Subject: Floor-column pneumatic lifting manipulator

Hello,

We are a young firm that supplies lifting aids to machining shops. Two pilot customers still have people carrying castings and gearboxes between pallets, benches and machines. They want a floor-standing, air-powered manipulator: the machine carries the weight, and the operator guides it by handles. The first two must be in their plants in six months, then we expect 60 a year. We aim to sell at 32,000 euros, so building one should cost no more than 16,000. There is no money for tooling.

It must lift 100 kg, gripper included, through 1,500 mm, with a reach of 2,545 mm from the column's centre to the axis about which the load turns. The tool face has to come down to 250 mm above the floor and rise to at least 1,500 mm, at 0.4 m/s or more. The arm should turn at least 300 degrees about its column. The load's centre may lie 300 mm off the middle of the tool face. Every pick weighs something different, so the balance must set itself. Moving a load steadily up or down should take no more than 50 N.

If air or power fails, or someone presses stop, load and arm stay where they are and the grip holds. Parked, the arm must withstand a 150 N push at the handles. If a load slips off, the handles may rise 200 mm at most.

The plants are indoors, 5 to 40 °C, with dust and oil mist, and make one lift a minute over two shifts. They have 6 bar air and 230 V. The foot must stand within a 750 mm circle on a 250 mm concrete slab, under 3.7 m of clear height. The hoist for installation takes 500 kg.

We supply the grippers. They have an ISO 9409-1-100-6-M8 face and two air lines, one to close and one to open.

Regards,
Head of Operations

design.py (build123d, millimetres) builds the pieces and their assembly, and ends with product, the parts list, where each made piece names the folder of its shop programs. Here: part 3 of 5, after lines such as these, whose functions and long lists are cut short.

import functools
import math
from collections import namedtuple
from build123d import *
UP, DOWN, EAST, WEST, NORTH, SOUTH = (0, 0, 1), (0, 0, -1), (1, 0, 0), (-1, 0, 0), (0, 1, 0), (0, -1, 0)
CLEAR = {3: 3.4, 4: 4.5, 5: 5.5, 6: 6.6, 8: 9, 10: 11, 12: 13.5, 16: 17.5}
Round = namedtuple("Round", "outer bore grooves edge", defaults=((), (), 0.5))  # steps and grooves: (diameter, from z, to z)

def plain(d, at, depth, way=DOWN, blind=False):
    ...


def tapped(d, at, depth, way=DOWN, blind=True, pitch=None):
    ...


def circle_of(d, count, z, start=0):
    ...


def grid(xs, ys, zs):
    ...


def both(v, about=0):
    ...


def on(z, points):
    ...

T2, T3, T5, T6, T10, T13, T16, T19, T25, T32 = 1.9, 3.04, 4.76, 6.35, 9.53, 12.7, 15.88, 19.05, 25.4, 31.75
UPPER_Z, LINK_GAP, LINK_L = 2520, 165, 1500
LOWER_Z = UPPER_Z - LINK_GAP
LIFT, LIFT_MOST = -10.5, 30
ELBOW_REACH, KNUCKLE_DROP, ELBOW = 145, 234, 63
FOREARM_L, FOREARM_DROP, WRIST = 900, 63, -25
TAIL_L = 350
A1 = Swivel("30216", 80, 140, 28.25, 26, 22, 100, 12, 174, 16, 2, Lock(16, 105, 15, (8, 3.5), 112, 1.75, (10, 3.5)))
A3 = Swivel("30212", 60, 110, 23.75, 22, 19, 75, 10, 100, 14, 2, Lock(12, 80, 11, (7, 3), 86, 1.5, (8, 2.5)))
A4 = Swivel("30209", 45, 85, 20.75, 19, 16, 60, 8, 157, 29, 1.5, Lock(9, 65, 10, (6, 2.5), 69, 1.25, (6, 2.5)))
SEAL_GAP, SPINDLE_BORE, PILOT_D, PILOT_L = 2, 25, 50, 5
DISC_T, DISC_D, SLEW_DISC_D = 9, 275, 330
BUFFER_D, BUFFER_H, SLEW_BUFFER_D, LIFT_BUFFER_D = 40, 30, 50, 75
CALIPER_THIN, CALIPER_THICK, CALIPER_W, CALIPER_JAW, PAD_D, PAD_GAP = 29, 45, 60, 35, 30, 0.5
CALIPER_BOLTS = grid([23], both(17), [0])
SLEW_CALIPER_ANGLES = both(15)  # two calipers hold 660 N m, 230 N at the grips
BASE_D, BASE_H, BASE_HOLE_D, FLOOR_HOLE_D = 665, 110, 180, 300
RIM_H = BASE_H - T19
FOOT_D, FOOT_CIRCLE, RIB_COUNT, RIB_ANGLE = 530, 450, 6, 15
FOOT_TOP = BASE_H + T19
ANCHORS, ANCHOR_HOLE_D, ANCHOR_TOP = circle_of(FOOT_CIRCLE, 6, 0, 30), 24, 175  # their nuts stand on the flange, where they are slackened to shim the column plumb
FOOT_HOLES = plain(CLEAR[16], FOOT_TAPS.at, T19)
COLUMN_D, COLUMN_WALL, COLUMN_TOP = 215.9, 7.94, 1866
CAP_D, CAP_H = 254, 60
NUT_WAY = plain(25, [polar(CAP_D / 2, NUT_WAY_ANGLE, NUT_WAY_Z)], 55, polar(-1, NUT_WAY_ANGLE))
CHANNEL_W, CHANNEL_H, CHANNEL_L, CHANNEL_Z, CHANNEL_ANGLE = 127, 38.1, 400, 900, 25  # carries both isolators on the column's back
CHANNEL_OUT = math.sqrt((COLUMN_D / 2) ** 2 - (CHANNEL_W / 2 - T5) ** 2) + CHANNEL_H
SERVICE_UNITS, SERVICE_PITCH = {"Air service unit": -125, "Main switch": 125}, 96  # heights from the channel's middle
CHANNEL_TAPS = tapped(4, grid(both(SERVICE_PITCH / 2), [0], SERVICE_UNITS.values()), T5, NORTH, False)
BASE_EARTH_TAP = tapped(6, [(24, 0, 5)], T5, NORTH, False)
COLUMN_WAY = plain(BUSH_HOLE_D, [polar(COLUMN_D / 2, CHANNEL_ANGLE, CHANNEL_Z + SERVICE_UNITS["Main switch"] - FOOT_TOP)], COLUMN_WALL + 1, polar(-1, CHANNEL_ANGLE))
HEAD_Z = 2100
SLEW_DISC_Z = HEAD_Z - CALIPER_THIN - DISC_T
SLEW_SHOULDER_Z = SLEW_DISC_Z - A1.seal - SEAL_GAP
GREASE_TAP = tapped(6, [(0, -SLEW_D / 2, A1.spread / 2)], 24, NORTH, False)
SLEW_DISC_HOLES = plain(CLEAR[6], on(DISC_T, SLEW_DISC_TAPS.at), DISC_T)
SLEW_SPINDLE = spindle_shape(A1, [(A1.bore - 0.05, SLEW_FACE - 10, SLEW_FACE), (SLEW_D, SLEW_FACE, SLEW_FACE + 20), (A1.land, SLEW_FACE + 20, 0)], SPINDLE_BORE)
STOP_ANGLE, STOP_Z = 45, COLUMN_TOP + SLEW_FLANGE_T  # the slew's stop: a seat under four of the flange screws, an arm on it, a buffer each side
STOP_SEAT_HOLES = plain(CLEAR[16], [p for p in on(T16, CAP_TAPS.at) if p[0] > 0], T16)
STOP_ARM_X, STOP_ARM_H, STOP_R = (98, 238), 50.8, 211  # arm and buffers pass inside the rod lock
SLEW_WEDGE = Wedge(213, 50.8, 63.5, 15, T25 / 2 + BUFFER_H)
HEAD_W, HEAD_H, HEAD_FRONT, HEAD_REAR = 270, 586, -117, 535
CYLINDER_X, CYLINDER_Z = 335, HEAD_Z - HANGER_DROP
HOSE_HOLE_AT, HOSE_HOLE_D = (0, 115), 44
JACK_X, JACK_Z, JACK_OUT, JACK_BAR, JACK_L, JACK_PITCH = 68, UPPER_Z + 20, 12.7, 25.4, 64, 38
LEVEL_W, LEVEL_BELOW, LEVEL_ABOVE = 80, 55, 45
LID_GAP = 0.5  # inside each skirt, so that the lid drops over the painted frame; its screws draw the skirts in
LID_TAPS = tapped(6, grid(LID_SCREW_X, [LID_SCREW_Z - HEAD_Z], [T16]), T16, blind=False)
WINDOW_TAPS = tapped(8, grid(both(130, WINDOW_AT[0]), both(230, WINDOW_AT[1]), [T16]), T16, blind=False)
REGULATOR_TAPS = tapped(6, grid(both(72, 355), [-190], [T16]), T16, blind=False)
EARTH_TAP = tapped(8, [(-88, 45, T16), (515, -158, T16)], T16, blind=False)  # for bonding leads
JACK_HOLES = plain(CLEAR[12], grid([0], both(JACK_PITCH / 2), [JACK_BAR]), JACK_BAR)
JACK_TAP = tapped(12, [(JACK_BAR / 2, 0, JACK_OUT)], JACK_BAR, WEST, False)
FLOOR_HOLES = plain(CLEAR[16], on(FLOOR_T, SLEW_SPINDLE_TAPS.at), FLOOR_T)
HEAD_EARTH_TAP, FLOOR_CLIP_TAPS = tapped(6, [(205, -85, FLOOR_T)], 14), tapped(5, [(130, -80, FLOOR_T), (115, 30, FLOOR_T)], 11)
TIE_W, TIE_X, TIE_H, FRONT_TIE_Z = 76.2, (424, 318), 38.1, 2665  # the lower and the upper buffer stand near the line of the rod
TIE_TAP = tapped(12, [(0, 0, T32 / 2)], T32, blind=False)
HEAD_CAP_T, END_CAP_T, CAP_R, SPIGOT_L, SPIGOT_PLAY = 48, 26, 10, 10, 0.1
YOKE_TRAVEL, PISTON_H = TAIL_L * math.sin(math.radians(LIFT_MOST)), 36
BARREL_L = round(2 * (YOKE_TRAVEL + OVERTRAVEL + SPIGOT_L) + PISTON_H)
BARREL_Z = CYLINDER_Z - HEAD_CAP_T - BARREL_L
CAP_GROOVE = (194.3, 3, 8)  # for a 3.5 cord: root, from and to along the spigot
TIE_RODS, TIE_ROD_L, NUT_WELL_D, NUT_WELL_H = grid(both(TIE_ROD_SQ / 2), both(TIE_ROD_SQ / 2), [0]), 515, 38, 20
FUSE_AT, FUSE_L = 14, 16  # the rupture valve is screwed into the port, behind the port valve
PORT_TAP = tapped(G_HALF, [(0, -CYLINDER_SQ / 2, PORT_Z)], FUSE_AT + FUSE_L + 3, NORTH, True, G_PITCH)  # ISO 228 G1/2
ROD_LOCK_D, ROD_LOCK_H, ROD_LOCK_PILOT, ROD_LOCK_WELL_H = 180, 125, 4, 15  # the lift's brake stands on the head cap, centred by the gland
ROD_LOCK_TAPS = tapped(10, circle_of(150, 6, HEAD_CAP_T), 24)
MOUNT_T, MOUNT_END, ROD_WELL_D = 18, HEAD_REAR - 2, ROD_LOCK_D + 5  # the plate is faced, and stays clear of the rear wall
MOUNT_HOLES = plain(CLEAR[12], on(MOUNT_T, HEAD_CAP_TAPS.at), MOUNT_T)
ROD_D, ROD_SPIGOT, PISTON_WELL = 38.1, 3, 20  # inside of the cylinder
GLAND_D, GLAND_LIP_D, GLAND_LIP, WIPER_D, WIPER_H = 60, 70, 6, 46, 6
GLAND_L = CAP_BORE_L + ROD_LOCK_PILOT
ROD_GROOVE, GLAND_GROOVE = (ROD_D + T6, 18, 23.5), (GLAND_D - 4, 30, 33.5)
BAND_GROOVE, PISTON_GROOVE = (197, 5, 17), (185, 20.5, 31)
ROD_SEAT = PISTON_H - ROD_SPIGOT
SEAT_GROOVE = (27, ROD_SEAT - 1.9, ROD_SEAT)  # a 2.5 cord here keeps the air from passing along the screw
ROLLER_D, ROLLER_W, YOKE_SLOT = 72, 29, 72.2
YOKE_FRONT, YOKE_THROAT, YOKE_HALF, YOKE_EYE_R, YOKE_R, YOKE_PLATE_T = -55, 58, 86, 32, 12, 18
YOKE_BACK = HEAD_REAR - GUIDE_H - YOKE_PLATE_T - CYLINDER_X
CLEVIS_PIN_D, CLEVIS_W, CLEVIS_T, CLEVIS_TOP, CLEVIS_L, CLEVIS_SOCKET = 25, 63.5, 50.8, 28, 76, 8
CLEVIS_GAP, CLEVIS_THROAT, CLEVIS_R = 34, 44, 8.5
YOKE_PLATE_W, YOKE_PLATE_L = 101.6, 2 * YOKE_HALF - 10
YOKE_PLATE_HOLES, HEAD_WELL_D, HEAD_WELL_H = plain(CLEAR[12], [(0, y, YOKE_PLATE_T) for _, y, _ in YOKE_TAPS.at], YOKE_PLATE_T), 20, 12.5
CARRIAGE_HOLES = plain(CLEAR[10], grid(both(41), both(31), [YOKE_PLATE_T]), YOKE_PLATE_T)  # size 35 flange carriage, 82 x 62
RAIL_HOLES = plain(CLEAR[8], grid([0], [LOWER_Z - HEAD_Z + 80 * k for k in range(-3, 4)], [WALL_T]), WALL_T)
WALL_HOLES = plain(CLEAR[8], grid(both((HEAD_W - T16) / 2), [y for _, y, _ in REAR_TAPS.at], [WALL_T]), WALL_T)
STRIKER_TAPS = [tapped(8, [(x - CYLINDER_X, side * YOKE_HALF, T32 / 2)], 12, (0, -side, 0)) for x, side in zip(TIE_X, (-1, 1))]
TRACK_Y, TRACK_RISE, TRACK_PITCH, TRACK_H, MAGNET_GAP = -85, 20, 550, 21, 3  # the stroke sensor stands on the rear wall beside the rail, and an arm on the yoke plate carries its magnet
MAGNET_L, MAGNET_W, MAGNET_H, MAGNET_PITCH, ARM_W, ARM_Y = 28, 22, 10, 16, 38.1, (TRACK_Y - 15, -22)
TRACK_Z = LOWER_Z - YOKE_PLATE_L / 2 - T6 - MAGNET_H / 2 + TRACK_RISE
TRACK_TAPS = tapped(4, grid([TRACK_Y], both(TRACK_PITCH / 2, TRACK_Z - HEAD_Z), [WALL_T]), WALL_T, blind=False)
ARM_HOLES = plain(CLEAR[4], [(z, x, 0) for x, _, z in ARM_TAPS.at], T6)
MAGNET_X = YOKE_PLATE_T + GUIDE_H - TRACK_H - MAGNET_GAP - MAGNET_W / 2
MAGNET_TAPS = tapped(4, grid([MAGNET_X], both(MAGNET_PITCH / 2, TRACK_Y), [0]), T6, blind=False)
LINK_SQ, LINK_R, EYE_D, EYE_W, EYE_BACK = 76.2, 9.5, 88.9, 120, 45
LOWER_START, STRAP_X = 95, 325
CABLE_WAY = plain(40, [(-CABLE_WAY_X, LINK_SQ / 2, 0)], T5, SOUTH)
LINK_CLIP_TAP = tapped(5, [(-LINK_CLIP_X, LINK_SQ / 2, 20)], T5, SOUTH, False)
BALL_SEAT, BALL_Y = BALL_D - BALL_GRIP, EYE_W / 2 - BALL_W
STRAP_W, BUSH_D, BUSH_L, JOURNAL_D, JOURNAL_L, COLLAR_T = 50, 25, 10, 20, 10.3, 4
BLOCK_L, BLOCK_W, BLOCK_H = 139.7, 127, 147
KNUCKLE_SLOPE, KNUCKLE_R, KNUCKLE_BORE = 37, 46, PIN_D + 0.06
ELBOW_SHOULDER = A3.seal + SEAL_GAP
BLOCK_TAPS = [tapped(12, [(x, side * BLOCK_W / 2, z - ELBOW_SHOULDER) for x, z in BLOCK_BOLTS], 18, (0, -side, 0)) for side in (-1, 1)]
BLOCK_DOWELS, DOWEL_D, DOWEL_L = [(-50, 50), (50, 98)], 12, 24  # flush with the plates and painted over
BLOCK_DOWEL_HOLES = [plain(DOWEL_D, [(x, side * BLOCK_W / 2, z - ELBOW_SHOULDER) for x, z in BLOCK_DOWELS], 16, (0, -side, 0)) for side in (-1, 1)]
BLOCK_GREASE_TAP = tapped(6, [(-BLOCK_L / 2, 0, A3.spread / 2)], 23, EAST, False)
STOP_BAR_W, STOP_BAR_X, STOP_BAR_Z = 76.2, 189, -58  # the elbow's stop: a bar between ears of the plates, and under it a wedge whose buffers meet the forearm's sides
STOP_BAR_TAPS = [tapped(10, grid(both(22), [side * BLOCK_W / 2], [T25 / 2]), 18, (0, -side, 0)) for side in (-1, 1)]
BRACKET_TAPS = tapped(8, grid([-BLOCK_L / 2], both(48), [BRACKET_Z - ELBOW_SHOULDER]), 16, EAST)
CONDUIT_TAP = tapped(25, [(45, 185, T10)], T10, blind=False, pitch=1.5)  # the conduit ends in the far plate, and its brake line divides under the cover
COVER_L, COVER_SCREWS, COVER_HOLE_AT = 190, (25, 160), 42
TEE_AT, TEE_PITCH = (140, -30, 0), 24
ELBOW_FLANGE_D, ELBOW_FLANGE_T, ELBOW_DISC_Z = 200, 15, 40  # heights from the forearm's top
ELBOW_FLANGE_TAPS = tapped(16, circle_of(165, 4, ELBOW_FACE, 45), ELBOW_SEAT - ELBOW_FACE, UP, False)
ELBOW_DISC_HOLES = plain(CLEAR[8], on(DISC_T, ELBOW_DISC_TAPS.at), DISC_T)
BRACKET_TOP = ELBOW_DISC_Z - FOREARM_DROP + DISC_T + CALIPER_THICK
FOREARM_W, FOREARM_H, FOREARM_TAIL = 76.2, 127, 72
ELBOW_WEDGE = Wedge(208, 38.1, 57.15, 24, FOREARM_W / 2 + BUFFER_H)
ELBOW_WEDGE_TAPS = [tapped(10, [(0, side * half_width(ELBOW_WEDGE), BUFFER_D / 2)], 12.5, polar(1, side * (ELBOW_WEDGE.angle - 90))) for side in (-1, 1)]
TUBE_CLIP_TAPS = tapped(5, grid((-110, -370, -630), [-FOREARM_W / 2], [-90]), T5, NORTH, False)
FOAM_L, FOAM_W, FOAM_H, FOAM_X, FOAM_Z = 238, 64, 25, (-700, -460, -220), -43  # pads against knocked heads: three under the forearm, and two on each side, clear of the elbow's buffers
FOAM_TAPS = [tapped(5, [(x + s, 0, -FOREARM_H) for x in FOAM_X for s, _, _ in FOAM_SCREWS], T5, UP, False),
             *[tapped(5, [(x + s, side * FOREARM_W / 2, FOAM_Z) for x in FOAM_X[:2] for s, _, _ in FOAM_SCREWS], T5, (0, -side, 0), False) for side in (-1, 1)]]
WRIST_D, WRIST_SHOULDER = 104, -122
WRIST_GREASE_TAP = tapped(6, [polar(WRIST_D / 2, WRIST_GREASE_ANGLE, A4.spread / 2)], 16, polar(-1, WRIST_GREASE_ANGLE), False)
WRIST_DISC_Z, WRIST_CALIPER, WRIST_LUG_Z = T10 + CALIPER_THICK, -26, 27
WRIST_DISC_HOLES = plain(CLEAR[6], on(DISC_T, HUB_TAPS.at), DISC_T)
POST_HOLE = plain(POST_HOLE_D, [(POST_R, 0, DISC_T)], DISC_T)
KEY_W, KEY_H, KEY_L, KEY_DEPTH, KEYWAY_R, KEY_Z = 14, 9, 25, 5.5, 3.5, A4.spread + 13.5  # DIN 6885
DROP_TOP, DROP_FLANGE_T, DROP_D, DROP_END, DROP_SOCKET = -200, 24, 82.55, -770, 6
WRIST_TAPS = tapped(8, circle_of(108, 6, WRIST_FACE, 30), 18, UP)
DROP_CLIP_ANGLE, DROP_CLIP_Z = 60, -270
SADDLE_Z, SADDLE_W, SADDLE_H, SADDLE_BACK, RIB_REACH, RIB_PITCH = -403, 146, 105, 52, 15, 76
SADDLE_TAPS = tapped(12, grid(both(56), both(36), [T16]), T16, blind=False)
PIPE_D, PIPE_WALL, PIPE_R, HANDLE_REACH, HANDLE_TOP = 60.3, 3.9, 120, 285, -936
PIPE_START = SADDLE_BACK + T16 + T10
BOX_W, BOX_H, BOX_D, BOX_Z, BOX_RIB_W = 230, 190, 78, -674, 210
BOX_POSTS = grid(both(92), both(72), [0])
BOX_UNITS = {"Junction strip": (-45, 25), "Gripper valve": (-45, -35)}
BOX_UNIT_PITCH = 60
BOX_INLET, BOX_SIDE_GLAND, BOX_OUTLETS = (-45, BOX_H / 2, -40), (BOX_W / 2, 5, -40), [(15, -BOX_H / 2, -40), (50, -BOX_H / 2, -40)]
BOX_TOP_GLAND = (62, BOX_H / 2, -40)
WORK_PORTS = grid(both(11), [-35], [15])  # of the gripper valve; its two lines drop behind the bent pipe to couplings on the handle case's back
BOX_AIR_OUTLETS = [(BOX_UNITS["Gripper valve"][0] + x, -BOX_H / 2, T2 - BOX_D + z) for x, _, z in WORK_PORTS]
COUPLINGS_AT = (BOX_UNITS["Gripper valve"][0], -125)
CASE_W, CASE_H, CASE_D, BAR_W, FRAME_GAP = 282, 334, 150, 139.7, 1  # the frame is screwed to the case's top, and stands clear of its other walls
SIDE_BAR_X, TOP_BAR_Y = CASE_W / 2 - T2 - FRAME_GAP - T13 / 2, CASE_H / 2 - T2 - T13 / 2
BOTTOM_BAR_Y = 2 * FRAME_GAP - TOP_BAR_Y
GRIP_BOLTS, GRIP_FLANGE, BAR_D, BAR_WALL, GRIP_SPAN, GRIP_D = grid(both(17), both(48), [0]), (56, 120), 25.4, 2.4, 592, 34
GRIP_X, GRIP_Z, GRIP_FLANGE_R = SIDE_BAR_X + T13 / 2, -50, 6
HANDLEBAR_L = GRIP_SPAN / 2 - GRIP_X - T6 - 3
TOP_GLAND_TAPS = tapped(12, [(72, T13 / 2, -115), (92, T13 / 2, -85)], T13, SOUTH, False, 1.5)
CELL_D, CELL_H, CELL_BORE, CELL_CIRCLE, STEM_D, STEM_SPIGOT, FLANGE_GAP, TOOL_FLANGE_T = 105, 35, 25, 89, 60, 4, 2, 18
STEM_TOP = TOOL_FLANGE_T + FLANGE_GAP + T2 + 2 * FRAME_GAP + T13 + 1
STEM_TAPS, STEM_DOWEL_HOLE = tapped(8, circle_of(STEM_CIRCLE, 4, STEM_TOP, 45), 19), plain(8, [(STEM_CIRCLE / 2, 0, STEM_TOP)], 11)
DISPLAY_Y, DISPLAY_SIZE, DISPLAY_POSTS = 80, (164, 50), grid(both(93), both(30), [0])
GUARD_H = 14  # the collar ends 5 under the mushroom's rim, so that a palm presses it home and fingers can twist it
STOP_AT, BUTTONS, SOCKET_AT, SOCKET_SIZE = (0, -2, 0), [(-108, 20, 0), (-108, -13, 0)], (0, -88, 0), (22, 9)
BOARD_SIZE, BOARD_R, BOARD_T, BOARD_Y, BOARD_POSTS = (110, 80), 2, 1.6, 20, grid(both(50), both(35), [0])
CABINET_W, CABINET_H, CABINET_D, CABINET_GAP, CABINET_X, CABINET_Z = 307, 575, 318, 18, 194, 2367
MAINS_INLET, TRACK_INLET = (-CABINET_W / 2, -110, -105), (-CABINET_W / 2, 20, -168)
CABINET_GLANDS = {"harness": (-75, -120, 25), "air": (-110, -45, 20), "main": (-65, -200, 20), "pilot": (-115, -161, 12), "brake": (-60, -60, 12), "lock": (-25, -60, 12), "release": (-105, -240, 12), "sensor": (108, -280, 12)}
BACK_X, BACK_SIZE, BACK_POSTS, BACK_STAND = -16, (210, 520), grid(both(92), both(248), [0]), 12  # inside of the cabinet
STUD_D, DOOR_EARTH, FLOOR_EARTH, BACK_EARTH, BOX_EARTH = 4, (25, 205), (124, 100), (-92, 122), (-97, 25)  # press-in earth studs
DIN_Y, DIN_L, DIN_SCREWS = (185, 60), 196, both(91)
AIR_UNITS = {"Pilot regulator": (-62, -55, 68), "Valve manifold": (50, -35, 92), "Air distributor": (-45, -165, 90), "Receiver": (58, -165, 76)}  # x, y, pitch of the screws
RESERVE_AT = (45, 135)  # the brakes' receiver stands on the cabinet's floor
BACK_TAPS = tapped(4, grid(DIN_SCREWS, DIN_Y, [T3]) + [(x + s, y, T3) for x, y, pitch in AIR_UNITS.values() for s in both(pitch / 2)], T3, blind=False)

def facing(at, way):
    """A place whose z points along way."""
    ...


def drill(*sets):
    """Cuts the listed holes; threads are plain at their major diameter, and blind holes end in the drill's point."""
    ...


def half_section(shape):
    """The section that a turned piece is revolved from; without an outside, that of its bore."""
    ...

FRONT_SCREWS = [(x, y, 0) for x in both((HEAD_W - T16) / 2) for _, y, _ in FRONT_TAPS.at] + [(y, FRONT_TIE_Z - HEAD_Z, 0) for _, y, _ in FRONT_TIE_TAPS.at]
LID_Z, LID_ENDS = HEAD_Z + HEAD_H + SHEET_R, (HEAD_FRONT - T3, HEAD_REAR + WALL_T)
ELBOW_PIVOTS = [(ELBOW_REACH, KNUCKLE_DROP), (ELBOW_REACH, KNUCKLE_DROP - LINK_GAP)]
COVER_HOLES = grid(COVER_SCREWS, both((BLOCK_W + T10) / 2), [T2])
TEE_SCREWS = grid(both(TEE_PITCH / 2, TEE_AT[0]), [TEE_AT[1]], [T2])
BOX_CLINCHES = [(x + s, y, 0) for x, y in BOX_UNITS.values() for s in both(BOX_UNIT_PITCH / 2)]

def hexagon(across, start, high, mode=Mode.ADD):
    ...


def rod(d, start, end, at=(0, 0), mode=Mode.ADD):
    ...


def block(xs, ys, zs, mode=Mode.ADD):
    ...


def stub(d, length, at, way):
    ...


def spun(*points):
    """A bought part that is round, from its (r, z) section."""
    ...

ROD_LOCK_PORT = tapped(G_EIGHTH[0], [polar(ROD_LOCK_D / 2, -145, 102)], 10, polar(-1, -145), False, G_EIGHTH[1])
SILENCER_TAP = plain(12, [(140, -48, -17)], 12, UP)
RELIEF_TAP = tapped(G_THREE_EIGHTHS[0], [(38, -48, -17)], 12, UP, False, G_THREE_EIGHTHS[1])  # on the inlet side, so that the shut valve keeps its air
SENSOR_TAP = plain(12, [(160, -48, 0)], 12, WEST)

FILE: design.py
def air_plug():
    return spun((5, 0), (12, 0), (12, 26), (7.5, 28), (7.5, 40), (6.3, 42), (7.5, 44), (6.5, 52), (5, 52))


def push_button():
    return spun((0, 2.5), (8, 2.5), (8, 1.5), (9, 1.5), (9, 3), (11, 3), (13, 1), (13, 0), (11, 0), (11, -18), (9, -18), (9, -30), (0, -30))


def stop_button():
    return spun((0, 30), (12, 29), (19, 25), (20, 19), (9, 17), (9, 9), (14.5, 9), (14.5, 2), (11, 2), (11, -18), (10, -18), (10, -45), (0, -45))


def stop_guard():
    return spun((11.1, 0), (27, 0), (27, GUARD_H), (25, GUARD_H), (25, 2), (11.1, 2))


def signal_lamp():
    return spun((0, 15), (5, 14), (8.5, 10), (9, 4), (11, 4), (11, 0), (8, 0), (8, -12), (6, -12), (6, -28), (0, -28))


def service_socket():
    wide, high = SOCKET_SIZE
    with BuildPart() as socket:
        with BuildSketch():
            RectangleRounded(wide, high, 1)
        extrude(amount=-18)
        block(both(wide / 2 + 1), both(high / 2 + 1), (0, 1.5))
        block(both(6.3), both(2.6), (-9, 1.5), Mode.SUBTRACT)
    return socket.part


def display():
    """z = 0 on the panel's outside."""
    with BuildPart() as module:
        block(both(98), both(35), (-11.6, -10))
        block(both(87), both(29), (-10, -T2 - 0.1))
        with BuildSketch(Plane.XY.offset(-T2 - 0.1)):
            RectangleRounded(DISPLAY_SIZE[0] - 0.6, DISPLAY_SIZE[1] - 0.6, 4)
        extrude(amount=T2)
        block(both(12), (-32, -26), (-20, -11.6))
        drill(plain(CLEAR[3], on(-10, DISPLAY_POSTS), 1.6))
    return module.part


def load_cell():
    """Its rim is screwed to the frame, and its hub, 1 clear of that, to the tool flange."""
    with BuildPart() as cell:
        revolve(half_section(Round([(CELL_D, 0, CELL_H)], [(72, 0, 1), (CELL_BORE, 1, CELL_H)], (), 0.5)), Axis.Z)
        with BuildSketch(Plane.XY.offset(CELL_H)):
            Circle(36)
            Circle(STEM_D / 2 + 1, mode=Mode.SUBTRACT)
        extrude(amount=-10, mode=Mode.SUBTRACT)
        stub(12, 18, (CELL_D / 2 - 2, 0, CELL_H / 2), EAST)
        drill(plain(CLEAR[6], circle_of(CELL_CIRCLE, 8, CELL_H, 22.5), CELL_H), plain(CLEAR[8], on(CELL_H, STEM_TAPS.at), CELL_H), plain(8.05, on(0, STEM_DOWEL_HOLE.at), 13, UP))
    return cell.part


def hand_grip():
    with BuildPart() as grip:
        rod(GRIP_D, 6, HANDLEBAR_L + 3)
        fillet(grip.edges().sort_by(Axis.Z)[-1], 3)
        rod(BAR_D - 0.8, 0, HANDLEBAR_L, mode=Mode.SUBTRACT)  # stretched 3 % on the bar
    return grip.part


def pillar():
    with BuildPart() as piece:
        hexagon(10, 0, BOX_D - T2)
        rod(5, -9, 0)
        rod(5, BOX_D - T2 - 12, BOX_D, mode=Mode.SUBTRACT)
    return piece.part


def din_rail():
    """EN 60715, 35 x 7.5."""
    side = [(13.5, 0), (13.5, 6.5), (17.5, 6.5), (17.5, 7.5), (12.5, 7.5), (12.5, 1)]
    with BuildPart() as rail:
        with BuildSketch(Plane.YZ):
            Polygon(*side, *[(-y, z) for y, z in side[::-1]], align=None)
        extrude(amount=DIN_L / 2, both=True)
        drill(plain(CLEAR[4], grid(DIN_SCREWS, [0], [1]), 1))
    return rail.part


def din_unit(wide, high, deep, poles):
    """A housing that clips on the rail, with a row of terminals along each shoulder."""
    with BuildPart() as unit:
        block(both(wide / 2), both(high / 2), (3, deep - 18))
        block(both(wide / 2), both(high / 2 - 16), (deep - 18, deep))
        block(both(wide / 2), both(16), (3, 6.5), Mode.SUBTRACT)
        block(both(wide / 2), both(17.5), (6.5, 7.5), Mode.SUBTRACT)
        drill(plain(4, grid([wide * ((k + 0.5) / poles - 0.5) for k in range(poles)], both(high / 2 - 8), [deep - 18]), 5))
    return unit.part


def foot(pitch, high):
    """The flange by which a unit is screwed to its plate."""
    block(both(pitch / 2 + 6), both(high / 2), (0, 3))
    drill(plain(CLEAR[4], grid(both(pitch / 2), [0], [3]), 3))


def pilot_regulator():
    with BuildPart() as unit:
        foot(AIR_UNITS["Pilot regulator"][2], 50)
        block(both(25), both(25), (3, 95))
        block(both(14), both(7), (95, 97))
        for x in both(12):
            stub(13, 12, (x, -25, 20), SOUTH)
        stub(14, 12, (0, 25, 70), NORTH)
    return unit.part


def valve_bank(pitch, count):
    with BuildPart() as unit:
        foot(pitch, 50)
        block(both(pitch / 2 - 8), both(25), (3, 22))
        for x in [22 * (k - (count - 1) / 2) for k in range(count)]:
            block(both(9, x), (-25, 18), (22, 46))
            block(both(10, x), (18, 40), (22, 50))
            stub(12, 10, (x, -12, 46), UP)
        stub(12, 10, (0, -25, 12), SOUTH)
    return unit.part


GRIPPER_IN = (-32, -14, 15)


def gripper_valve():
    with BuildPart() as unit:
        foot(BOX_UNIT_PITCH, 50)
        block(both(22), both(25), (3, 22))
        block(both(9), (-25, 18), (22, 46))
        block(both(10), (18, 40), (22, 50))
        stub(12, 10, GRIPPER_IN, EAST)
        for port in WORK_PORTS:
            stub(12, 10, port, NORTH)
    return unit.part


COUPLING_PORTS = [(x, 25, 17) for x, _, _ in WORK_PORTS]


def gripper_couplings():
    """Each socket stays shut until a gripper's hose is plugged in from below."""
    with BuildPart() as unit:
        foot(BOX_UNIT_PITCH, 30)
        block(both(22), both(15), (3, 30))
        for x, y, z in COUPLING_PORTS:
            stub(12, 10, (x, y, z), SOUTH)
            stub(17, 24, (x, -15, z), SOUTH)
        drill(plain(6, [(x, -39, z) for x, _, z in COUPLING_PORTS], 14, NORTH))
    return unit.part


def air_service_unit():
    with BuildPart() as unit:
        foot(SERVICE_PITCH, 40)
        block(both(37), both(20), (3, 58))
        stub(38, 62, (-12, -20, 34), SOUTH)  # filter bowl, which drains at its foot
        stub(32, 36, (-12, 20, 34), NORTH)  # regulator knob
        stub(22, 22, (22, 20, 34), NORTH)  # lockable shut-off valve
        stub(36, 14, (-12, 0, 58), UP)  # gauge
    return unit.part


SWITCH_W, SWITCH_H, SWITCH_D = 80, 110, 70
MAINS_TAP = tapped(20, [(-12, -SWITCH_H / 2, 40)], 12, NORTH, False, 1.5)
EARTH_GLAND_TAP = tapped(12, [(24, -SWITCH_H / 2, 40)], 12, NORTH, False, 1.5)


def main_switch():
    with BuildPart() as unit:
        block(both(SWITCH_W / 2), both(SWITCH_H / 2), (0, SWITCH_D))
        fillet(unit.edges().filter_by(Axis.Z), 5)
        foot(SERVICE_PITCH, 40)
        rod(56, SWITCH_D, SWITCH_D + 6)
        block(both(6), both(24), (SWITCH_D + 6, SWITCH_D + 26))  # handle, with the eye for a padlock
        drill(plain(7, [(-6, 14, SWITCH_D + 16)], 12, EAST), plain(12, [(0, 0, 0)], 10, UP), MAINS_TAP, EARTH_GLAND_TAP)
    return unit.part


def air_distributor():
    with BuildPart() as unit:
        foot(AIR_UNITS["Air distributor"][2], 40)
        block(both(37), both(20), (3, 58))
        for x in (-26, 0):
            stub(19, 16, (x, 0, 58), UP)
        stub(22, 14, (25, 0, 58), UP)  # pressure switch
        for x in (-5, 25):
            stub(12, 10, (x, 20, 20), NORTH)
    return unit.part


def receiver():
    with BuildPart() as tank:
        stub(62, 140, (0, -75, 34), NORTH)
        fillet(tank.edges().filter_by(GeomType.CIRCLE), 18)
        foot(AIR_UNITS["Receiver"][2], 60)
        block(both(10), both(30), (3, 8))
        for y in (-35, 30):
            stub(19, 18, (0, y, 60), UP)
    return tank.part


def junction_strip():
    with BuildPart() as strip_:
        foot(BOX_UNIT_PITCH, 20)
        block(both(24), both(10), (3, 22))
        drill(plain(3, grid([4 * k - 22 for k in range(12)], both(5), [22]), 5))
    return strip_.part


HERE, FLIP, UPRIGHT = Pos(0, 0, 0), Rot(180, 0, 0), Rot(90, 0, 0)
FRONTAL, REARWARD = Plane((0, 0, 0), SOUTH, WEST).location, Plane((0, 0, 0), NORTH, EAST).location
SIDES = (-1, 1)
CHANNEL = Rot(0, 0, CHANNEL_ANGLE + 90) * Pos(0, -CHANNEL_OUT, CHANNEL_Z)
COLUMN_CAP, SLEW_STOP = Pos(0, 0, COLUMN_TOP - CAP_H), Rot(0, 0, STOP_ANGLE) * Pos(0, 0, STOP_Z)
SLEW = Pos(0, 0, SLEW_SHOULDER_Z) * FLIP
SLEW_DISC = Pos(0, 0, SLEW_DISC_Z)
SLEW_CALIPERS = [Rot(0, 0, angle) * Pos(SLEW_DISC_D / 2, 0, SLEW_DISC_Z + DISC_T) * FLIP for angle in SLEW_CALIPER_ANGLES]
HEAD_SIDES = [Pos(0, y, HEAD_Z) * UPRIGHT for y in (T16 - HEAD_W / 2, HEAD_W / 2)]
FRONT, REAR = Pos(HEAD_FRONT, 0, HEAD_Z) * FRONTAL, Pos(HEAD_REAR, 0, HEAD_Z) * REARWARD
UPPER, LOWER = Pos(0, 0, UPPER_Z) * Rot(0, LIFT, 0), Pos(0, 0, LOWER_Z) * Rot(0, LIFT, 0)
UPPER_END, LOWER_END, TAIL = UPPER * Pos(-LINK_L, 0, 0), LOWER * Pos(-LINK_L, 0, 0), LOWER * Pos(TAIL_L, 0, 0)
STRAP = Pos((UPPER * Pos(-STRAP_X, 0, 0)).position)
YOKE_RISE = TAIL.position.Z - LOWER_Z
YOKE = Pos(CYLINDER_X, 0, LOWER_Z + YOKE_RISE)
YOKE_PLATE, CLEVIS = YOKE * Pos(YOKE_BACK, 0, 0) * REARWARD, YOKE * Pos(0, 0, -YOKE_HALF)
PISTON = Pos(CYLINDER_X, 0, BARREL_Z + (BARREL_L - PISTON_H) / 2 + YOKE_RISE)
HEAD_CAP, END_CAP = Pos(CYLINDER_X, 0, BARREL_Z + BARREL_L), Pos(CYLINDER_X, 0, BARREL_Z)
ROD_GLAND, PORT = HEAD_CAP * Pos(0, 0, -SPIGOT_L), HEAD_CAP * Pos(PORT_TAP.at[0])
ROD_LOCK = HEAD_CAP * Pos(0, 0, HEAD_CAP_T)
YOKE_SIDE, MAGNET_ARM = YOKE * Pos(0, T32 / 2, 0) * UPRIGHT, YOKE * Pos(YOKE_BACK, 0, -YOKE_PLATE_L / 2)
TRACK = Pos(HEAD_REAR, TRACK_Y, TRACK_Z) * FRONTAL * Rot(0, 0, 90)
REGULATOR = HEAD_SIDES[0] * Pos((Vector(REGULATOR_TAPS.at[0]) + REGULATOR_TAPS.at[1]) / 2)
BUFFER_TIES = [Pos(x, 0, LOWER_Z) * turn * Pos(0, 0, -YOKE_TRAVEL - YOKE_HALF - T6 - BUFFER_H - T32 / 2) for x, turn in zip(TIE_X, (HERE, FLIP))]
KNUCKLE = Pos(UPPER_END.position) * Pos(-ELBOW_REACH, 0, -KNUCKLE_DROP)
BLOCK = KNUCKLE * Pos(0, 0, ELBOW_SHOULDER)
STOP_BAR, ELBOW_STOP = KNUCKLE * Pos(STOP_BAR_X, 0, STOP_BAR_Z), KNUCKLE * Pos(ELBOW_WEDGE.x, 0, STOP_BAR_Z - ELBOW_WEDGE.high)
COVER = KNUCKLE * Pos(-BLOCK_L / 2, 0, BLOCK_H) * Rot(0, -KNUCKLE_SLOPE, 0)
TEE, GLAND_PLATE = COVER * Pos(TEE_AT), KNUCKLE * Pos(0, BLOCK_W / 2 + T10, 0) * UPRIGHT
KNUCKLE_GLAND = GLAND_PLATE * Pos(*CONDUIT_TAP.at[0][:2], 0) * FLIP
BRACKET = KNUCKLE * Pos(-BLOCK_L / 2, 0, BRACKET_TOP)
ELBOW_CALIPER = KNUCKLE * Rot(0, 0, 180) * Pos(DISC_D / 2, 0, ELBOW_DISC_Z - FOREARM_DROP)
FOREARM = KNUCKLE * Rot(0, 0, ELBOW) * Pos(0, 0, -FOREARM_DROP)
ELBOW_SWIVEL, ELBOW_DISC = BLOCK * Rot(0, 0, ELBOW), FOREARM * Pos(0, 0, ELBOW_DISC_Z)
WRIST_AXIS = FOREARM * Pos(-FOREARM_L, 0, 0)
WRIST_HOUSING, CALIPER_PAD = WRIST_AXIS * Pos(0, 0, WRIST_SHOULDER), WRIST_AXIS * Rot(0, 0, WRIST_CALIPER)
WRIST_BRAKE = CALIPER_PAD * Pos(DISC_D / 2, 0, WRIST_DISC_Z + DISC_T) * FLIP
TOOL = WRIST_AXIS * Rot(0, 0, WRIST)
WRIST_SWIVEL, WRIST_DISC = TOOL * Pos(0, 0, WRIST_SHOULDER), TOOL * Rot(0, 0, 180) * Pos(0, 0, WRIST_DISC_Z)
SADDLE = TOOL * Pos(-SADDLE_BACK, 0, SADDLE_Z) * FRONTAL
BOX = TOOL * Pos(-SADDLE_BACK - BOX_D, 0, BOX_Z) * FRONTAL
CASE = TOOL * Pos(-HANDLE_REACH - CASE_D / 2, 0, HANDLE_TOP - CASE_H / 2) * FRONTAL
TOP_BAR, BOTTOM_BAR = CASE * Pos(0, TOP_BAR_Y, 0), CASE * Pos(0, BOTTOM_BAR_Y, 0)
TOOL_FACE = TOOL * Pos(-HANDLE_REACH, 0, HANDLE_TOP - CASE_H - FLANGE_GAP - TOOL_FLANGE_T) * Rot(0, 0, -90)
CELL = TOOL_FACE * Pos(0, 0, STEM_TOP - 1)
GRIPS = [CASE * Pos(side * GRIP_X, 0, GRIP_Z) * Rot(0, side * 90, 0) for side in SIDES]
BOARD = CASE * Pos(0, BOARD_Y, 8 - CASE_D)
CABINET = Pos(CABINET_X, -HEAD_W / 2 - CABINET_GAP - CABINET_W / 2, CABINET_Z) * FRONTAL
CABINET_FLOOR = CABINET * Pos(0, -CABINET_H / 2, 0) * Rot(-90, 0, 0)
RESERVE, COUPLINGS = CABINET_FLOOR * Pos(*RESERVE_AT, T2), CASE * Pos(*COUPLINGS_AT, -CASE_D) * Rot(0, 180, 0)
BACK_PLATE = CABINET * Pos(BACK_X, 0, BACK_STAND - CABINET_D)
BACK = BACK_PLATE * Pos(0, 0, T3)
DIN_UNITS = {"Mains terminal": (-82, 0, 24, 56, 48, 3), "Breaker": (-51, 0, 36, 82, 72, 2), "Power supply": (-12, 0, 40, 90, 100, 4),  # x, rail, sizes, poles
             "Safety relay": (21, 0, 22.5, 99, 112, 3), "Terminal row": (64, 0, 62, 56, 48, 10), "Speed monitor": (-75.5, 1, 22.5, 99, 112, 3), "PLC": (12, 1, 150, 90, 78, 16)}
UNIT = {name: BACK * Pos(x, DIN_Y[row], 0) for name, (x, row, *_) in DIN_UNITS.items()} | {name: BACK * Pos(x, y, 0) for name, (x, y, _) in AIR_UNITS.items()}
UNIT |= {name: BOX * Pos(x, y, T2 - BOX_D) for name, (x, y) in BOX_UNITS.items()} | {name: CHANNEL * Pos(0, 0, z) * UPRIGHT for name, z in SERVICE_UNITS.items()}
OUTLET = {name: CABINET * facing((x, -CABINET_H / 2, z), SOUTH) for name, (x, z, _) in CABINET_GLANDS.items()} | {"mains": CABINET * facing(MAINS_INLET, WEST), "track": CABINET * facing(TRACK_INLET, WEST)}
CALIPERS = {"near slew": ("head", SLEW_CALIPERS[0]), "far slew": ("head", SLEW_CALIPERS[1]), "elbow": ("knuckle", ELBOW_CALIPER), "wrist": ("forearm", WRIST_BRAKE)}
LINK_CLIP = LOWER * Plane(LINK_CLIP_TAP.at[0], UP, NORTH).location
TUBE_CLIPS = [FOREARM * Plane(at, UP, SOUTH).location for at in TUBE_CLIP_TAPS.at]
FOREARM_PADS = [FOREARM * Plane((x, 0, -FOREARM_H), EAST, DOWN).location for x in FOAM_X]
FOREARM_PADS += [FOREARM * Plane((x, side * FOREARM_W / 2, FOAM_Z), EAST, (0, side, 0)).location for side in SIDES for x in FOAM_X[:2]]
DROP_CLIP = TOOL * Rot(0, 0, DROP_CLIP_ANGLE) * Pos(DROP_D / 2, 0, DROP_CLIP_Z) * Rot(0, 90, 0)
MAINS_CLIP, HEAD_CLIP = (Pos(0, 0, HEAD_Z) * Pos(at) * Rot(0, 0, 90) for at in FLOOR_CLIP_TAPS.at)
EARTH_STUDS = [("head", BACK_PLATE * Pos(*BACK_EARTH, 0), T3), ("head", CABINET * facing((FLOOR_EARTH[0], -CABINET_H / 2, -FLOOR_EARTH[1]), NORTH), T2),  # with the sheet's thickness
               ("head", CABINET * Pos(*DOOR_EARTH, T2) * FLIP, T2), ("drop arm", BOX * Pos(*BOX_EARTH, -BOX_D), T2)]
AIR_PLUG = facing((550, 1050, 12), NORTH)


def seats(place, holes, lift=0):
    """Places for screws in these holes, their heads lift in front of the mouths."""
    return [place * facing(Vector(at) - Vector(holes.way) * lift, -Vector(holes.way)) for at in holes.at]


def spots(place, points, z=0, turn=HERE):
    return [place * Pos(p[0], p[1], z) * turn for p in points]


def across(place, y, sides=SIDES):
    """Two places on a pivot's axis, y to each side, looking outward."""
    return [place * facing((0, side * y, 0), (0, side, 0)) for side in sides]


def on_head(points, lift, sides=SIDES):
    return [at for p in points for at in across(Pos(p[0], 0, HEAD_Z + p[1]), HEAD_W / 2 + lift, sides)]


def radial(r, z, t):
    """Upright plates of thickness t round the column."""
    return [Rot(0, 0, RIB_ANGLE + 360 * k / RIB_COUNT) * Pos(r, t / 2, z) * UPRIGHT for k in range(RIB_COUNT)]


def bearings(place, s):
    return [place, place * Pos(0, 0, s.spread) * FLIP]


def seals(place, s):
    # The seal at the nut's end has its lip outward, and lets air and spent grease out clear of the brake disc
    flange_end, nut_end = bearings(place, s)
    return [flange_end * Pos(0, 0, -SEAL_GAP) * FLIP, nut_end * Pos(0, 0, -SEAL_GAP - s.seal)]


def middle(groove):
    return Pos(0, 0, (groove[1] + groove[2]) / 2)


def on_earth_studs(lift):
    """Places lift above the sheet on each earth stud, by the body that carries it; without a lift, the studs' own."""
    return {body: [at * Pos(0, 0, 0 if lift is None else t + lift) for carrier, at, t in EARTH_STUDS if carrier == body] for body in ("head", "drop arm")}


def inside(places, wall=T2):
    return [at * Pos(0, 0, -wall) * FLIP for at in places]


HEAD_PIVOTS, ELBOW_ENDS = [Pos(0, 0, z) for z in (UPPER_Z, LOWER_Z)], [KNUCKLE * Pos(x, 0, z) for x, z in ELBOW_PIVOTS]
JACK_LUGS = [Pos(way * JACK_X, side * HEAD_W / 2, JACK_Z) * Plane((0, 0, 0), (way, 0, 0), (0, side, 0)).location for side in SIDES for way in SIDES]
JACK_SCREW_L = 50
STRAP_PINS = [link * Pos(-STRAP_X, 0, 0) for link in (UPPER, LOWER)]
STRAP_OUT = LINK_SQ / 2 + COLLAR_T + JOURNAL_L
STRAP_Y = STRAP_OUT - JOURNAL_L / 2
EARTH_SCREWS = seats(CHANNEL, BASE_EARTH_TAP) + seats(Pos(0, 0, HEAD_Z), HEAD_EARTH_TAP)
COLUMN_BUSH, EARTH_GLAND = seats(Pos(0, 0, FOOT_TOP), COLUMN_WAY)[0], seats(UNIT["Main switch"], EARTH_GLAND_TAP)[0]
SMALL_OUTLETS = [OUTLET[name] for name, (_, _, thread) in CABINET_GLANDS.items() if thread == 12] + [OUTLET["track"]]
LARGE_OUTLETS = [OUTLET[name] for name in ("air", "main", "mains")]
BOX_GLANDS = [BOX * facing(at, way) for at, way in ((BOX_TOP_GLAND, NORTH), (BOX_SIDE_GLAND, EAST), *[(at, SOUTH) for at in BOX_OUTLETS + BOX_AIR_OUTLETS])]
BOX_CONDUIT = BOX * facing(BOX_INLET, NORTH)
TOP_GLANDS = seats(TOP_BAR, TOP_GLAND_TAPS, T2)
LOCK_EXHAUST, STRIKERS = seats(ROD_LOCK, ROD_LOCK_PORT)[0], [seats(YOKE_SIDE, tap)[0] for tap in STRIKER_TAPS]
LINK_BEARINGS = {"upper link": across(UPPER, BALL_Y) + across(UPPER_END, BALL_Y), "lower link": across(LOWER, BALL_Y) + across(LOWER_END, BALL_Y)}

# Where the copies of each piece lie, by the body that carries them.
PLACES = {
    # base and column
    "Floor plate": {"base": [HERE]},
    "Base rim": {"base": [HERE]},
    "Base web": {"base": radial(0, T13, T10)},
    "Base top": {"base": [Pos(0, 0, RIM_H)]},
    "Anchor tube": {"base": spots(HERE, ANCHORS, T13)},
    "Anchor stud": {"base": spots(HERE, ANCHORS, ANCHOR_TOP)},
    "Anchor washer": {"base": spots(HERE, ANCHORS, FOOT_TOP)},
    "Anchor nut": {"base": spots(HERE, ANCHORS, FOOT_TOP + 3)},
    "Mains inlet": {"base": seats(UNIT["Main switch"], MAINS_TAP)},
    "Earth terminal": {"base": EARTH_SCREWS[:1], "head": EARTH_SCREWS[1:]},
    "Air plug": {"base": [AIR_PLUG]},
    "Foot flange": {"base": [Pos(0, 0, BASE_H)]},
    "Column": {"base": [Pos(0, 0, FOOT_TOP)]},
    "Foot rib": {"base": radial(COLUMN_D / 2, FOOT_TOP, T13)},
    "Column cap": {"base": [COLUMN_CAP]},
    "Cap plug": {"base": seats(COLUMN_CAP, NUT_WAY)},
    "Service channel": {"base": [CHANNEL]},
    "Main switch": {"base": [UNIT["Main switch"]]},
    "Air service unit": {"base": [UNIT["Air service unit"]]},
    "Foot washer": {"base": spots(HERE, FOOT_HOLES.at, FOOT_TOP)},
    "Foot bolt": {"base": spots(HERE, FOOT_HOLES.at, FOOT_TOP + 3)},
    # slew
    "Slew housing": {"base": [SLEW]},
    "Housing screw": {"base": spots(SLEW_STOP * Rot(0, 0, 180), STOP_SEAT_HOLES.at)},
    "Stop seat": {"base": [SLEW_STOP]},
    "Stop arm": {"base": [SLEW_STOP * Pos(0, 0, T16)]},
    "Slew buffer": {"base": across(SLEW_STOP * Pos(STOP_R, 0, T16 + STOP_ARM_H / 2), T25 / 2)},
    "Stop screw": {"base": seats(SLEW_STOP, STOP_SEAT_HOLES)},
    "Grease nipple": {"base": seats(SLEW, GREASE_TAP), "knuckle": seats(BLOCK, BLOCK_GREASE_TAP), "forearm": seats(WRIST_HOUSING, WRIST_GREASE_TAP)},
    "Slew disc": {"base": [SLEW_DISC]},
    "Slew disc screw": {"base": seats(SLEW_DISC, SLEW_DISC_HOLES)},
    "Slew cup": {"base": bearings(SLEW, A1)},
    "Slew cone": {"head": bearings(SLEW, A1)},
    "Slew seal": {"base": seals(SLEW, A1)},
    "Slew tab washer": {"head": [SLEW * Pos(0, 0, A1.spread + A1.sleeve)]},
    "Slew nut": {"head": [SLEW * Pos(0, 0, A1.spread + A1.sleeve + A1.lock.t)]},
    "Slew spindle": {"head": [SLEW]},
    "Slew sleeve": {"head": [SLEW * Pos(0, 0, A1.spread)]},
    # head
    "Head floor": {"head": [Pos(0, 0, HEAD_Z)]},
    "Head side": {"head": HEAD_SIDES},
    "Cylinder plate": {"head": [Pos(CYLINDER_X, 0, CYLINDER_Z)]},
    "Buffer tie": {"head": BUFFER_TIES},
    "Front tie": {"head": [Pos(HEAD_FRONT + T25 / 2, 0, FRONT_TIE_Z)]},
    "Slew wedge": {"head": [Pos(SLEW_WEDGE.x, 0, CYLINDER_Z + MOUNT_T)]},
    "Floor screw": {"head": seats(Pos(0, 0, HEAD_Z), FLOOR_HOLES)},
    "Lift buffer": {"head": [at for tie in BUFFER_TIES for at in seats(tie, TIE_TAP)]},
    "Rear wall": {"head": [REAR]},
    "Wall screw": {"head": seats(REAR, WALL_HOLES)},
    "Front cover": {"head": [FRONT]},
    "Front screw": {"head": spots(FRONT, FRONT_SCREWS, T3)},
    "Head lid": {"head": [Pos(0, 0, LID_Z)]},

    "Lid screw": {"head": on_head(LID_TAPS.at, LID_GAP + T2)},
    "Window cover": {"head": [HEAD_SIDES[1] * Pos(0, 0, -T2)]},
    "Window screw": {"head": on_head(WINDOW_TAPS.at, T2, [1])},
    "Earth screw": {"head": on_head(EARTH_TAP.at, 0)},
    "Hose grommet": {"head": on_head([HOSE_HOLE_AT], 0)},
    "Levelling plate": {"head": [Pos(0, y, LOWER_Z) * UPRIGHT for y in (-HEAD_W / 2, HEAD_W / 2 + T19)]},
    "Jack lug": {"head": JACK_LUGS},
    "Lug screw": {"head": [at for lug in JACK_LUGS for at in seats(lug, JACK_HOLES)]},
    "Jack nut": {"head": [at for lug in JACK_LUGS for at in seats(lug, JACK_TAP)]},
    "Jack screw": {"head": [at for lug in JACK_LUGS for at in seats(lug, JACK_TAP, LEVEL_W / 2 + JACK_SCREW_L - JACK_X - JACK_BAR / 2)]},
    # brakes
    "Caliper": {"head": SLEW_CALIPERS, "knuckle": [ELBOW_CALIPER], "forearm": [WRIST_BRAKE]},
    "Brake pad": {f"{axis} pad": [at] for axis, (_, at) in CALIPERS.items()},
    "Caliper screw": {"head": [at for caliper in SLEW_CALIPERS for at in spots(caliper, CALIPER_BOLTS, DISC_T + CALIPER_THICK)],
                      "knuckle": spots(ELBOW_CALIPER, CALIPER_BOLTS, -CALIPER_THIN, FLIP),  # heads down, so that the forearm swings clear under them
                      "forearm": spots(WRIST_BRAKE, CALIPER_BOLTS, -CALIPER_THIN, FLIP)},
    "Caliper nut": {"knuckle": spots(ELBOW_CALIPER, CALIPER_BOLTS, DISC_T + CALIPER_THICK + T6), "forearm": spots(WRIST_BRAKE, CALIPER_BOLTS, DISC_T + CALIPER_THICK + T10)},
    # lift cylinder
    "Barrel": {"head": [END_CAP]},
    "Head cap": {"head": [HEAD_CAP]},
    "End cap": {"head": [END_CAP]},
    "Cap ring": {"head": [END_CAP * middle(CAP_GROOVE), HEAD_CAP * FLIP * middle(CAP_GROOVE)]},
    "Tie rod": {"head": spots(HEAD_CAP, TIE_RODS, HEAD_CAP_T - 2)},
    "Tie nut": {"head": spots(HEAD_CAP, TIE_RODS, HEAD_CAP_T - NUT_WELL_H)},
    "Breather": {"head": [END_CAP * Pos(0, 0, -END_CAP_T) * FLIP]},
    "Rod gland": {"head": [ROD_GLAND]},
    "Gland ring": {"head": [ROD_GLAND * middle(GLAND_GROOVE)]},
    "Rod ring": {"head": [ROD_GLAND * Pos(0, 0, ROD_GROOVE[2] - T5)]},
    "Rod wiper": {"head": [ROD_GLAND * Pos(0, 0, GLAND_L - WIPER_H)]},
    "Rod lock": {"head": [ROD_LOCK]},
    "Lock screw": {"head": spots(ROD_LOCK, ROD_LOCK_TAPS.at, ROD_LOCK_H - ROD_LOCK_WELL_H)},
    "Quick exhaust": {"head": [LOCK_EXHAUST]},
    "Mount screw": {"head": seats(Pos(CYLINDER_X, 0, CYLINDER_Z), MOUNT_HOLES)},
    "Piston": {"yoke": [PISTON]},
    "Piston seal": {"yoke": [PISTON * Pos(0, 0, PISTON_GROOVE[1])]},
    "Seat ring": {"yoke": [PISTON * middle(SEAT_GROOVE)]},
    "Guide band": {"yoke": [PISTON * Pos(0, 0, BAND_GROOVE[1] + 0.1)]},
    "Piston rod": {"yoke": [PISTON * Pos(0, 0, ROD_SEAT)]},
    "Piston screw": {"yoke": [PISTON * Pos(0, 0, PISTON_WELL) * FLIP]},
    "Clevis": {"yoke": [CLEVIS]},
    "Clevis stud": {"yoke": [CLEVIS * Pos(0, 0, -CLEVIS_THROAT - 2)]},
    "Clevis pin": {"yoke": [CLEVIS * facing((0, -CLEVIS_W / 2, 0), NORTH)]},
    "Yoke": {"yoke": [YOKE_SIDE]},
    "Striker": {"yoke": STRIKERS},
    "Striker screw": {"yoke": [at * Pos(0, 0, T6) for at in STRIKERS]},
    "Yoke plate": {"yoke": [YOKE_PLATE]},
    "Yoke screw": {"yoke": seats(YOKE_PLATE, YOKE_PLATE_HOLES, -HEAD_WELL_H)},
    "Guide rail": {"head": [Pos(HEAD_REAR, 0, LOWER_Z) * FRONTAL]},
    "Guide carriage": {"yoke": [Pos(HEAD_REAR, 0, LOWER_Z + YOKE_RISE) * FRONTAL]},
    "Rail screw": {"head": seats(REAR, RAIL_HOLES)},
    "Carriage screw": {"yoke": spots(YOKE_PLATE, CARRIAGE_HOLES.at, 0, FLIP)},
    "Stroke sensor": {"head": [TRACK]},
    "Sensor screw": {"head": spots(REAR, TRACK_TAPS.at, -3, FLIP)},
    "Magnet arm": {"yoke": [MAGNET_ARM]},
    "Position magnet": {"yoke": [MAGNET_ARM * Pos(MAGNET_X, TRACK_Y, -T6)]},
    "Magnet screw": {"yoke": spots(MAGNET_ARM, ARM_HOLES.at, -T6, FLIP) + spots(MAGNET_ARM, MAGNET_TAPS.at, -T6 - MAGNET_H, FLIP)},
    "Rupture valve": {"head": seats(HEAD_CAP, PORT_TAP, -FUSE_AT)},
    "Port valve": {"head": [PORT]},
    "Relief valve": {"head": seats(PORT, RELIEF_TAP)},
    "Silencer": {"head": seats(PORT, SILENCER_TAP)},
    "Pressure sensor": {"head": seats(PORT, SENSOR_TAP)},
    "Main regulator": {"head": [REGULATOR]},
    "Regulator screw": {"head": on_head(REGULATOR_TAPS.at, 6, [-1])},
    # parallelogram
    "Upper tube": {"upper link": [UPPER]},
    "Lower tube": {"lower link": [LOWER]},
    "Crush tube": {"upper link": [STRAP_PINS[0] * UPRIGHT], "lower link": [STRAP_PINS[1] * UPRIGHT]},
    "Link eye": {"upper link": [UPPER * Rot(0, 0, 180) * UPRIGHT, UPPER_END * UPRIGHT], "lower link": [LOWER_END * UPRIGHT]},
    "Lever boss": {"lower link": [LOWER * UPRIGHT]},
    "Lever cheek": {"lower link": [LOWER * Pos(0, y, 0) * UPRIGHT for y in (-LINK_SQ / 2, LINK_SQ / 2 + T16)]},
    "Link bush": {"lower link": seats(LOWER, CABLE_WAY)},
    "Pivot circlip": LINK_BEARINGS,
    "Pivot outer ring": LINK_BEARINGS,
    "Pivot inner ring": {"head": [at for pivot in HEAD_PIVOTS for at in across(pivot, BALL_Y)], "knuckle": [at for pivot in ELBOW_ENDS for at in across(pivot, BALL_Y)]},
    "Inner spacer": {"head": [pivot * facing((0, -BALL_Y, 0), NORTH) for pivot in HEAD_PIVOTS], "knuckle": [pivot * facing((0, -BALL_Y, 0), NORTH) for pivot in ELBOW_ENDS]},
    "Head spacer": {"head": [at for pivot in HEAD_PIVOTS for at in across(pivot, EYE_W / 2)]},
    "Elbow spacer": {"knuckle": [at for pivot in ELBOW_ENDS for at in across(pivot, EYE_W / 2)]},
    "Roller spacer": {"lower link": across(TAIL, ROLLER_W / 2)},
    "Head pin": {"head": [pivot * UPRIGHT for pivot in HEAD_PIVOTS]},
    "Elbow pin": {"knuckle": [pivot * UPRIGHT for pivot in ELBOW_ENDS]},
    "Roller pin": {"lower link": [TAIL * UPRIGHT]},
    "Track roller": {"lower link": [TAIL * UPRIGHT]},
    "End washer": {"head": [at for pivot in HEAD_PIVOTS for at in across(pivot, HEAD_W / 2 + T19)],
                   "knuckle": [at for pivot in ELBOW_ENDS for at in across(pivot, BLOCK_W / 2 + T10)],
                   "lower link": across(TAIL, LINK_SQ / 2 + T16)},
    "Pin screw": {"head": [at for pivot in HEAD_PIVOTS for at in across(pivot, HEAD_W / 2 + T19 + 6)],
                  "knuckle": [at for pivot in ELBOW_ENDS for at in across(pivot, BLOCK_W / 2 + T10 + 6)],
                  "lower link": across(TAIL, LINK_SQ / 2 + T16 + 6)},
    "Strap": {"near strap": [STRAP * Pos(0, T10 / 2 - STRAP_Y, 0) * UPRIGHT], "far strap": [STRAP * Pos(0, T10 / 2 + STRAP_Y, 0) * UPRIGHT]},
    "Strap bush": {"near strap": [at for pin in STRAP_PINS for at in across(pin, STRAP_Y - BUSH_L / 2, [-1])],
                   "far strap": [at for pin in STRAP_PINS for at in across(pin, STRAP_Y - BUSH_L / 2, [1])]},
    "Strap sleeve": {"upper link": across(STRAP_PINS[0], LINK_SQ / 2), "lower link": across(STRAP_PINS[1], LINK_SQ / 2)},
    "Strap washer": {"upper link": across(STRAP_PINS[0], STRAP_OUT), "lower link": across(STRAP_PINS[1], STRAP_OUT), "yoke": across(CLEVIS, CLEVIS_W / 2 + 0.3, [1])},
    "Strap bolt": {"upper link": across(STRAP_PINS[0], STRAP_OUT + 3, [-1]), "lower link": across(STRAP_PINS[1], STRAP_OUT + 3, [-1])},
    "Strap nut": {"upper link": across(STRAP_PINS[0], STRAP_OUT + 3, [1]), "lower link": across(STRAP_PINS[1], STRAP_OUT + 3, [1])},
    "Clevis pin screw": {"yoke": across(CLEVIS, CLEVIS_W / 2 + 3.3, [1])},
    # elbow
    "Elbow block": {"knuckle": [BLOCK]},
    "Elbow plate": {"knuckle": [KNUCKLE * Pos(0, -BLOCK_W / 2, 0) * UPRIGHT]},
    "Gland plate": {"knuckle": [GLAND_PLATE]},
    "Block screw": {"knuckle": [at for taps in BLOCK_TAPS for at in seats(BLOCK, taps, T10)]},
    "Block dowel": {"knuckle": [at for holes in BLOCK_DOWEL_HOLES for at in seats(BLOCK, holes, T10 - DOWEL_L)]},
    "Stop bar": {"knuckle": [STOP_BAR]},
    "Elbow wedge": {"knuckle": [ELBOW_STOP]},
    "Buffer": {"knuckle": [at for tap in ELBOW_WEDGE_TAPS for at in seats(ELBOW_STOP, tap)]},
    "Bar screw": {"knuckle": [at for taps in STOP_BAR_TAPS for at in seats(STOP_BAR, taps, T10)]},
    "Elbow cover": {"knuckle": [COVER]},
    "Cover screw": {"knuckle": spots(COVER, COVER_HOLES, T2)},
    "Tube grommet": {"knuckle": [COVER * Pos(COVER_HOLE_AT, 0, T2)]},
    "Brake tee": {"knuckle": [TEE]},
    "Tee screw": {"knuckle": spots(COVER, TEE_SCREWS, T2)},
    "Caliper bracket": {"knuckle": [BRACKET]},
    "Bracket screw": {"knuckle": seats(BLOCK, BRACKET_TAPS, T6)},
    "Elbow cup": {"knuckle": bearings(ELBOW_SWIVEL, A3)},
    "Elbow cone": {"forearm": bearings(ELBOW_SWIVEL, A3)},
    "Elbow seal": {"knuckle": seals(ELBOW_SWIVEL, A3)},
    "Elbow tab washer": {"forearm": [ELBOW_SWIVEL * Pos(0, 0, A3.spread + A3.sleeve)]},
    "Elbow nut": {"forearm": [ELBOW_SWIVEL * Pos(0, 0, A3.spread + A3.sleeve + A3.lock.t)]},
    "Elbow spindle": {"forearm": [ELBOW_SWIVEL]},
    "Elbow sleeve": {"forearm": [ELBOW_SWIVEL * Pos(0, 0, A3.spread)]},
    "Elbow disc": {"forearm": [ELBOW_DISC]},
    "Elbow disc screw": {"forearm": seats(ELBOW_DISC, ELBOW_DISC_HOLES)},
    # forearm and wrist
    "Forearm tube": {"forearm": [FOREARM * Pos(0, 0, -FOREARM_H / 2)]},
    "Forearm cap": {"forearm": [FOREARM * Pos(FOREARM_TAIL, 0, -FOREARM_H / 2) * REARWARD]},
    "Forearm flange": {"forearm": [FOREARM]},
    "Forearm gusset": {"forearm": [FOREARM * Rot(0, 0, side * 90) * Pos(FOREARM_W / 2, T10 / 2, 0) * UPRIGHT for side in SIDES]},
    "Forearm screw": {"forearm": seats(ELBOW_SWIVEL, ELBOW_FLANGE_TAPS, ELBOW_FLANGE_T)},
    "Wrist housing": {"forearm": [WRIST_HOUSING]},
    "Caliper pad": {"forearm": [CALIPER_PAD]},
    "Wrist circlip": {"forearm": [at * Pos(0, 0, A4.width) * FLIP for at in bearings(WRIST_HOUSING, A4)]},
    "Wrist cup": {"forearm": bearings(WRIST_SWIVEL, A4)},
    "Wrist cone": {"drop arm": bearings(WRIST_SWIVEL, A4)},
    "Wrist seal": {"forearm": seals(WRIST_SWIVEL, A4)},
    "Wrist tab washer": {"drop arm": [WRIST_SWIVEL * Pos(0, 0, A4.spread + A4.sleeve)]},
    "Wrist nut": {"drop arm": [WRIST_SWIVEL * Pos(0, 0, A4.spread + A4.sleeve + A4.lock.t)]},
    "Wrist spindle": {"drop arm": [WRIST_SWIVEL]},
    "Hub key": {"drop arm": [WRIST_SWIVEL * Pos(A4.bore / 2 - KEY_DEPTH, 0, KEY_Z) * Rot(0, 90, 0)]},
    "Disc hub": {"drop arm": [WRIST_SWIVEL * Pos(0, 0, A4.spread)]},
    "Wrist disc": {"drop arm": [WRIST_DISC]},
    "Wrist disc screw": {"drop arm": seats(WRIST_DISC, WRIST_DISC_HOLES)},
    "Stop lug": {"forearm": [WRIST_AXIS * Pos(WRIST_D / 2 - 1.5, T16 / 2, WRIST_LUG_Z) * UPRIGHT]},
    "Stop post": {"drop arm": spots(WRIST_DISC, POST_HOLE.at, 0, FLIP)},
    "Stop nut": {"drop arm": seats(WRIST_DISC, POST_HOLE)},
    "Forearm bush": {"forearm": [FOREARM * Pos(0, 0, -FOREARM_H) * Rot(0, 180, 0), FOREARM]},
    "Conduit grommet": {"head": [SLEW * Pos(0, 0, SLEW_SPINDLE.outer[0][1]) * FLIP], "base": [COLUMN_BUSH]},
    "Conduit clip": {"head": [HEAD_CLIP], "lower link": [LINK_CLIP], "drop arm": [DROP_CLIP]},
    "Tube clip": {"forearm": TUBE_CLIPS},
    "Forearm pad": {"forearm": FOREARM_PADS},
    "Pad screw": {"forearm": [at for taps in FOAM_TAPS for at in seats(FOREARM, taps, T3)]},
    "Mains clip": {"head": [MAINS_CLIP]},
    "Clip screw": {body: [at * Pos(0, 0, 2) for at in clips] for body, clips in (("head", (MAINS_CLIP, HEAD_CLIP)), ("lower link", [LINK_CLIP]), ("forearm", TUBE_CLIPS), ("drop arm", [DROP_CLIP]))},
    # drop arm
    "Drop flange": {"drop arm": [TOOL * Pos(0, 0, DROP_TOP - DROP_FLANGE_T)]},
    "Drop screw": {"drop arm": seats(WRIST_SWIVEL, WRIST_TAPS, DROP_FLANGE_T)},
    "Drop tube": {"drop arm": [TOOL * Pos(0, 0, DROP_END)]},
    "Drop cap": {"drop arm": [TOOL * Pos(0, 0, DROP_END - T3)]},
    "Saddle rib": {"drop arm": [TOOL * Pos(0, 0, z - T16 / 2) for z in both(RIB_PITCH / 2, SADDLE_Z)]},
    "Saddle plate": {"drop arm": [SADDLE]},
    "Box rib": {"drop arm": [TOOL * Pos(0, 0, BOX_Z + y - T10 / 2) for _, y, _ in BOX_POSTS[:2]]},
    "Pipe flange": {"drop arm": [SADDLE * Pos(0, 0, T16)]},
    "Saddle screw": {"drop arm": seats(SADDLE, SADDLE_TAPS, T10)},
    "Bent pipe": {"drop arm": [TOOL * Pos(-PIPE_START, 0, SADDLE_Z)]},
    "Pipe gusset": {"drop arm": [TOOL * Pos(-PIPE_START, T6 / 2, SADDLE_Z + PIPE_D / 2) * UPRIGHT]},
    "Handle flange": {"drop arm": [TOOL * Pos(-HANDLE_REACH, 0, HANDLE_TOP)]},
    "Junction box": {"drop arm": [BOX]},
    "Junction lid": {"drop arm": [BOX]},
    "Box pillar": {"drop arm": spots(BOX, BOX_POSTS, T2 - BOX_D)},
    "Box screw": {"drop arm": spots(BOX, BOX_POSTS, T2)},
    "Box clinch nut": {"drop arm": spots(BOX, BOX_CLINCHES, -BOX_D, FLIP)},
    "Junction strip": {"drop arm": [UNIT["Junction strip"]]},
    "Gripper valve": {"drop arm": [UNIT["Gripper valve"]]},
    "Unit screw": {"base": seats(CHANNEL, CHANNEL_TAPS, 3), "head": spots(BACK, BACK_TAPS.at[4:], 3), "drop arm": spots(BOX, BOX_CLINCHES, T2 + 3 - BOX_D)},
    # handle box
    "Side bar": {"drop arm": [CASE * Pos(x, 0, 0) for x in both(SIDE_BAR_X)]},
    "Top bar": {"drop arm": [TOP_BAR]},
    "Bottom bar": {"drop arm": [BOTTOM_BAR]},
    "Handle case": {"drop arm": [CASE]},
    "Handle panel": {"drop arm": [CASE]},
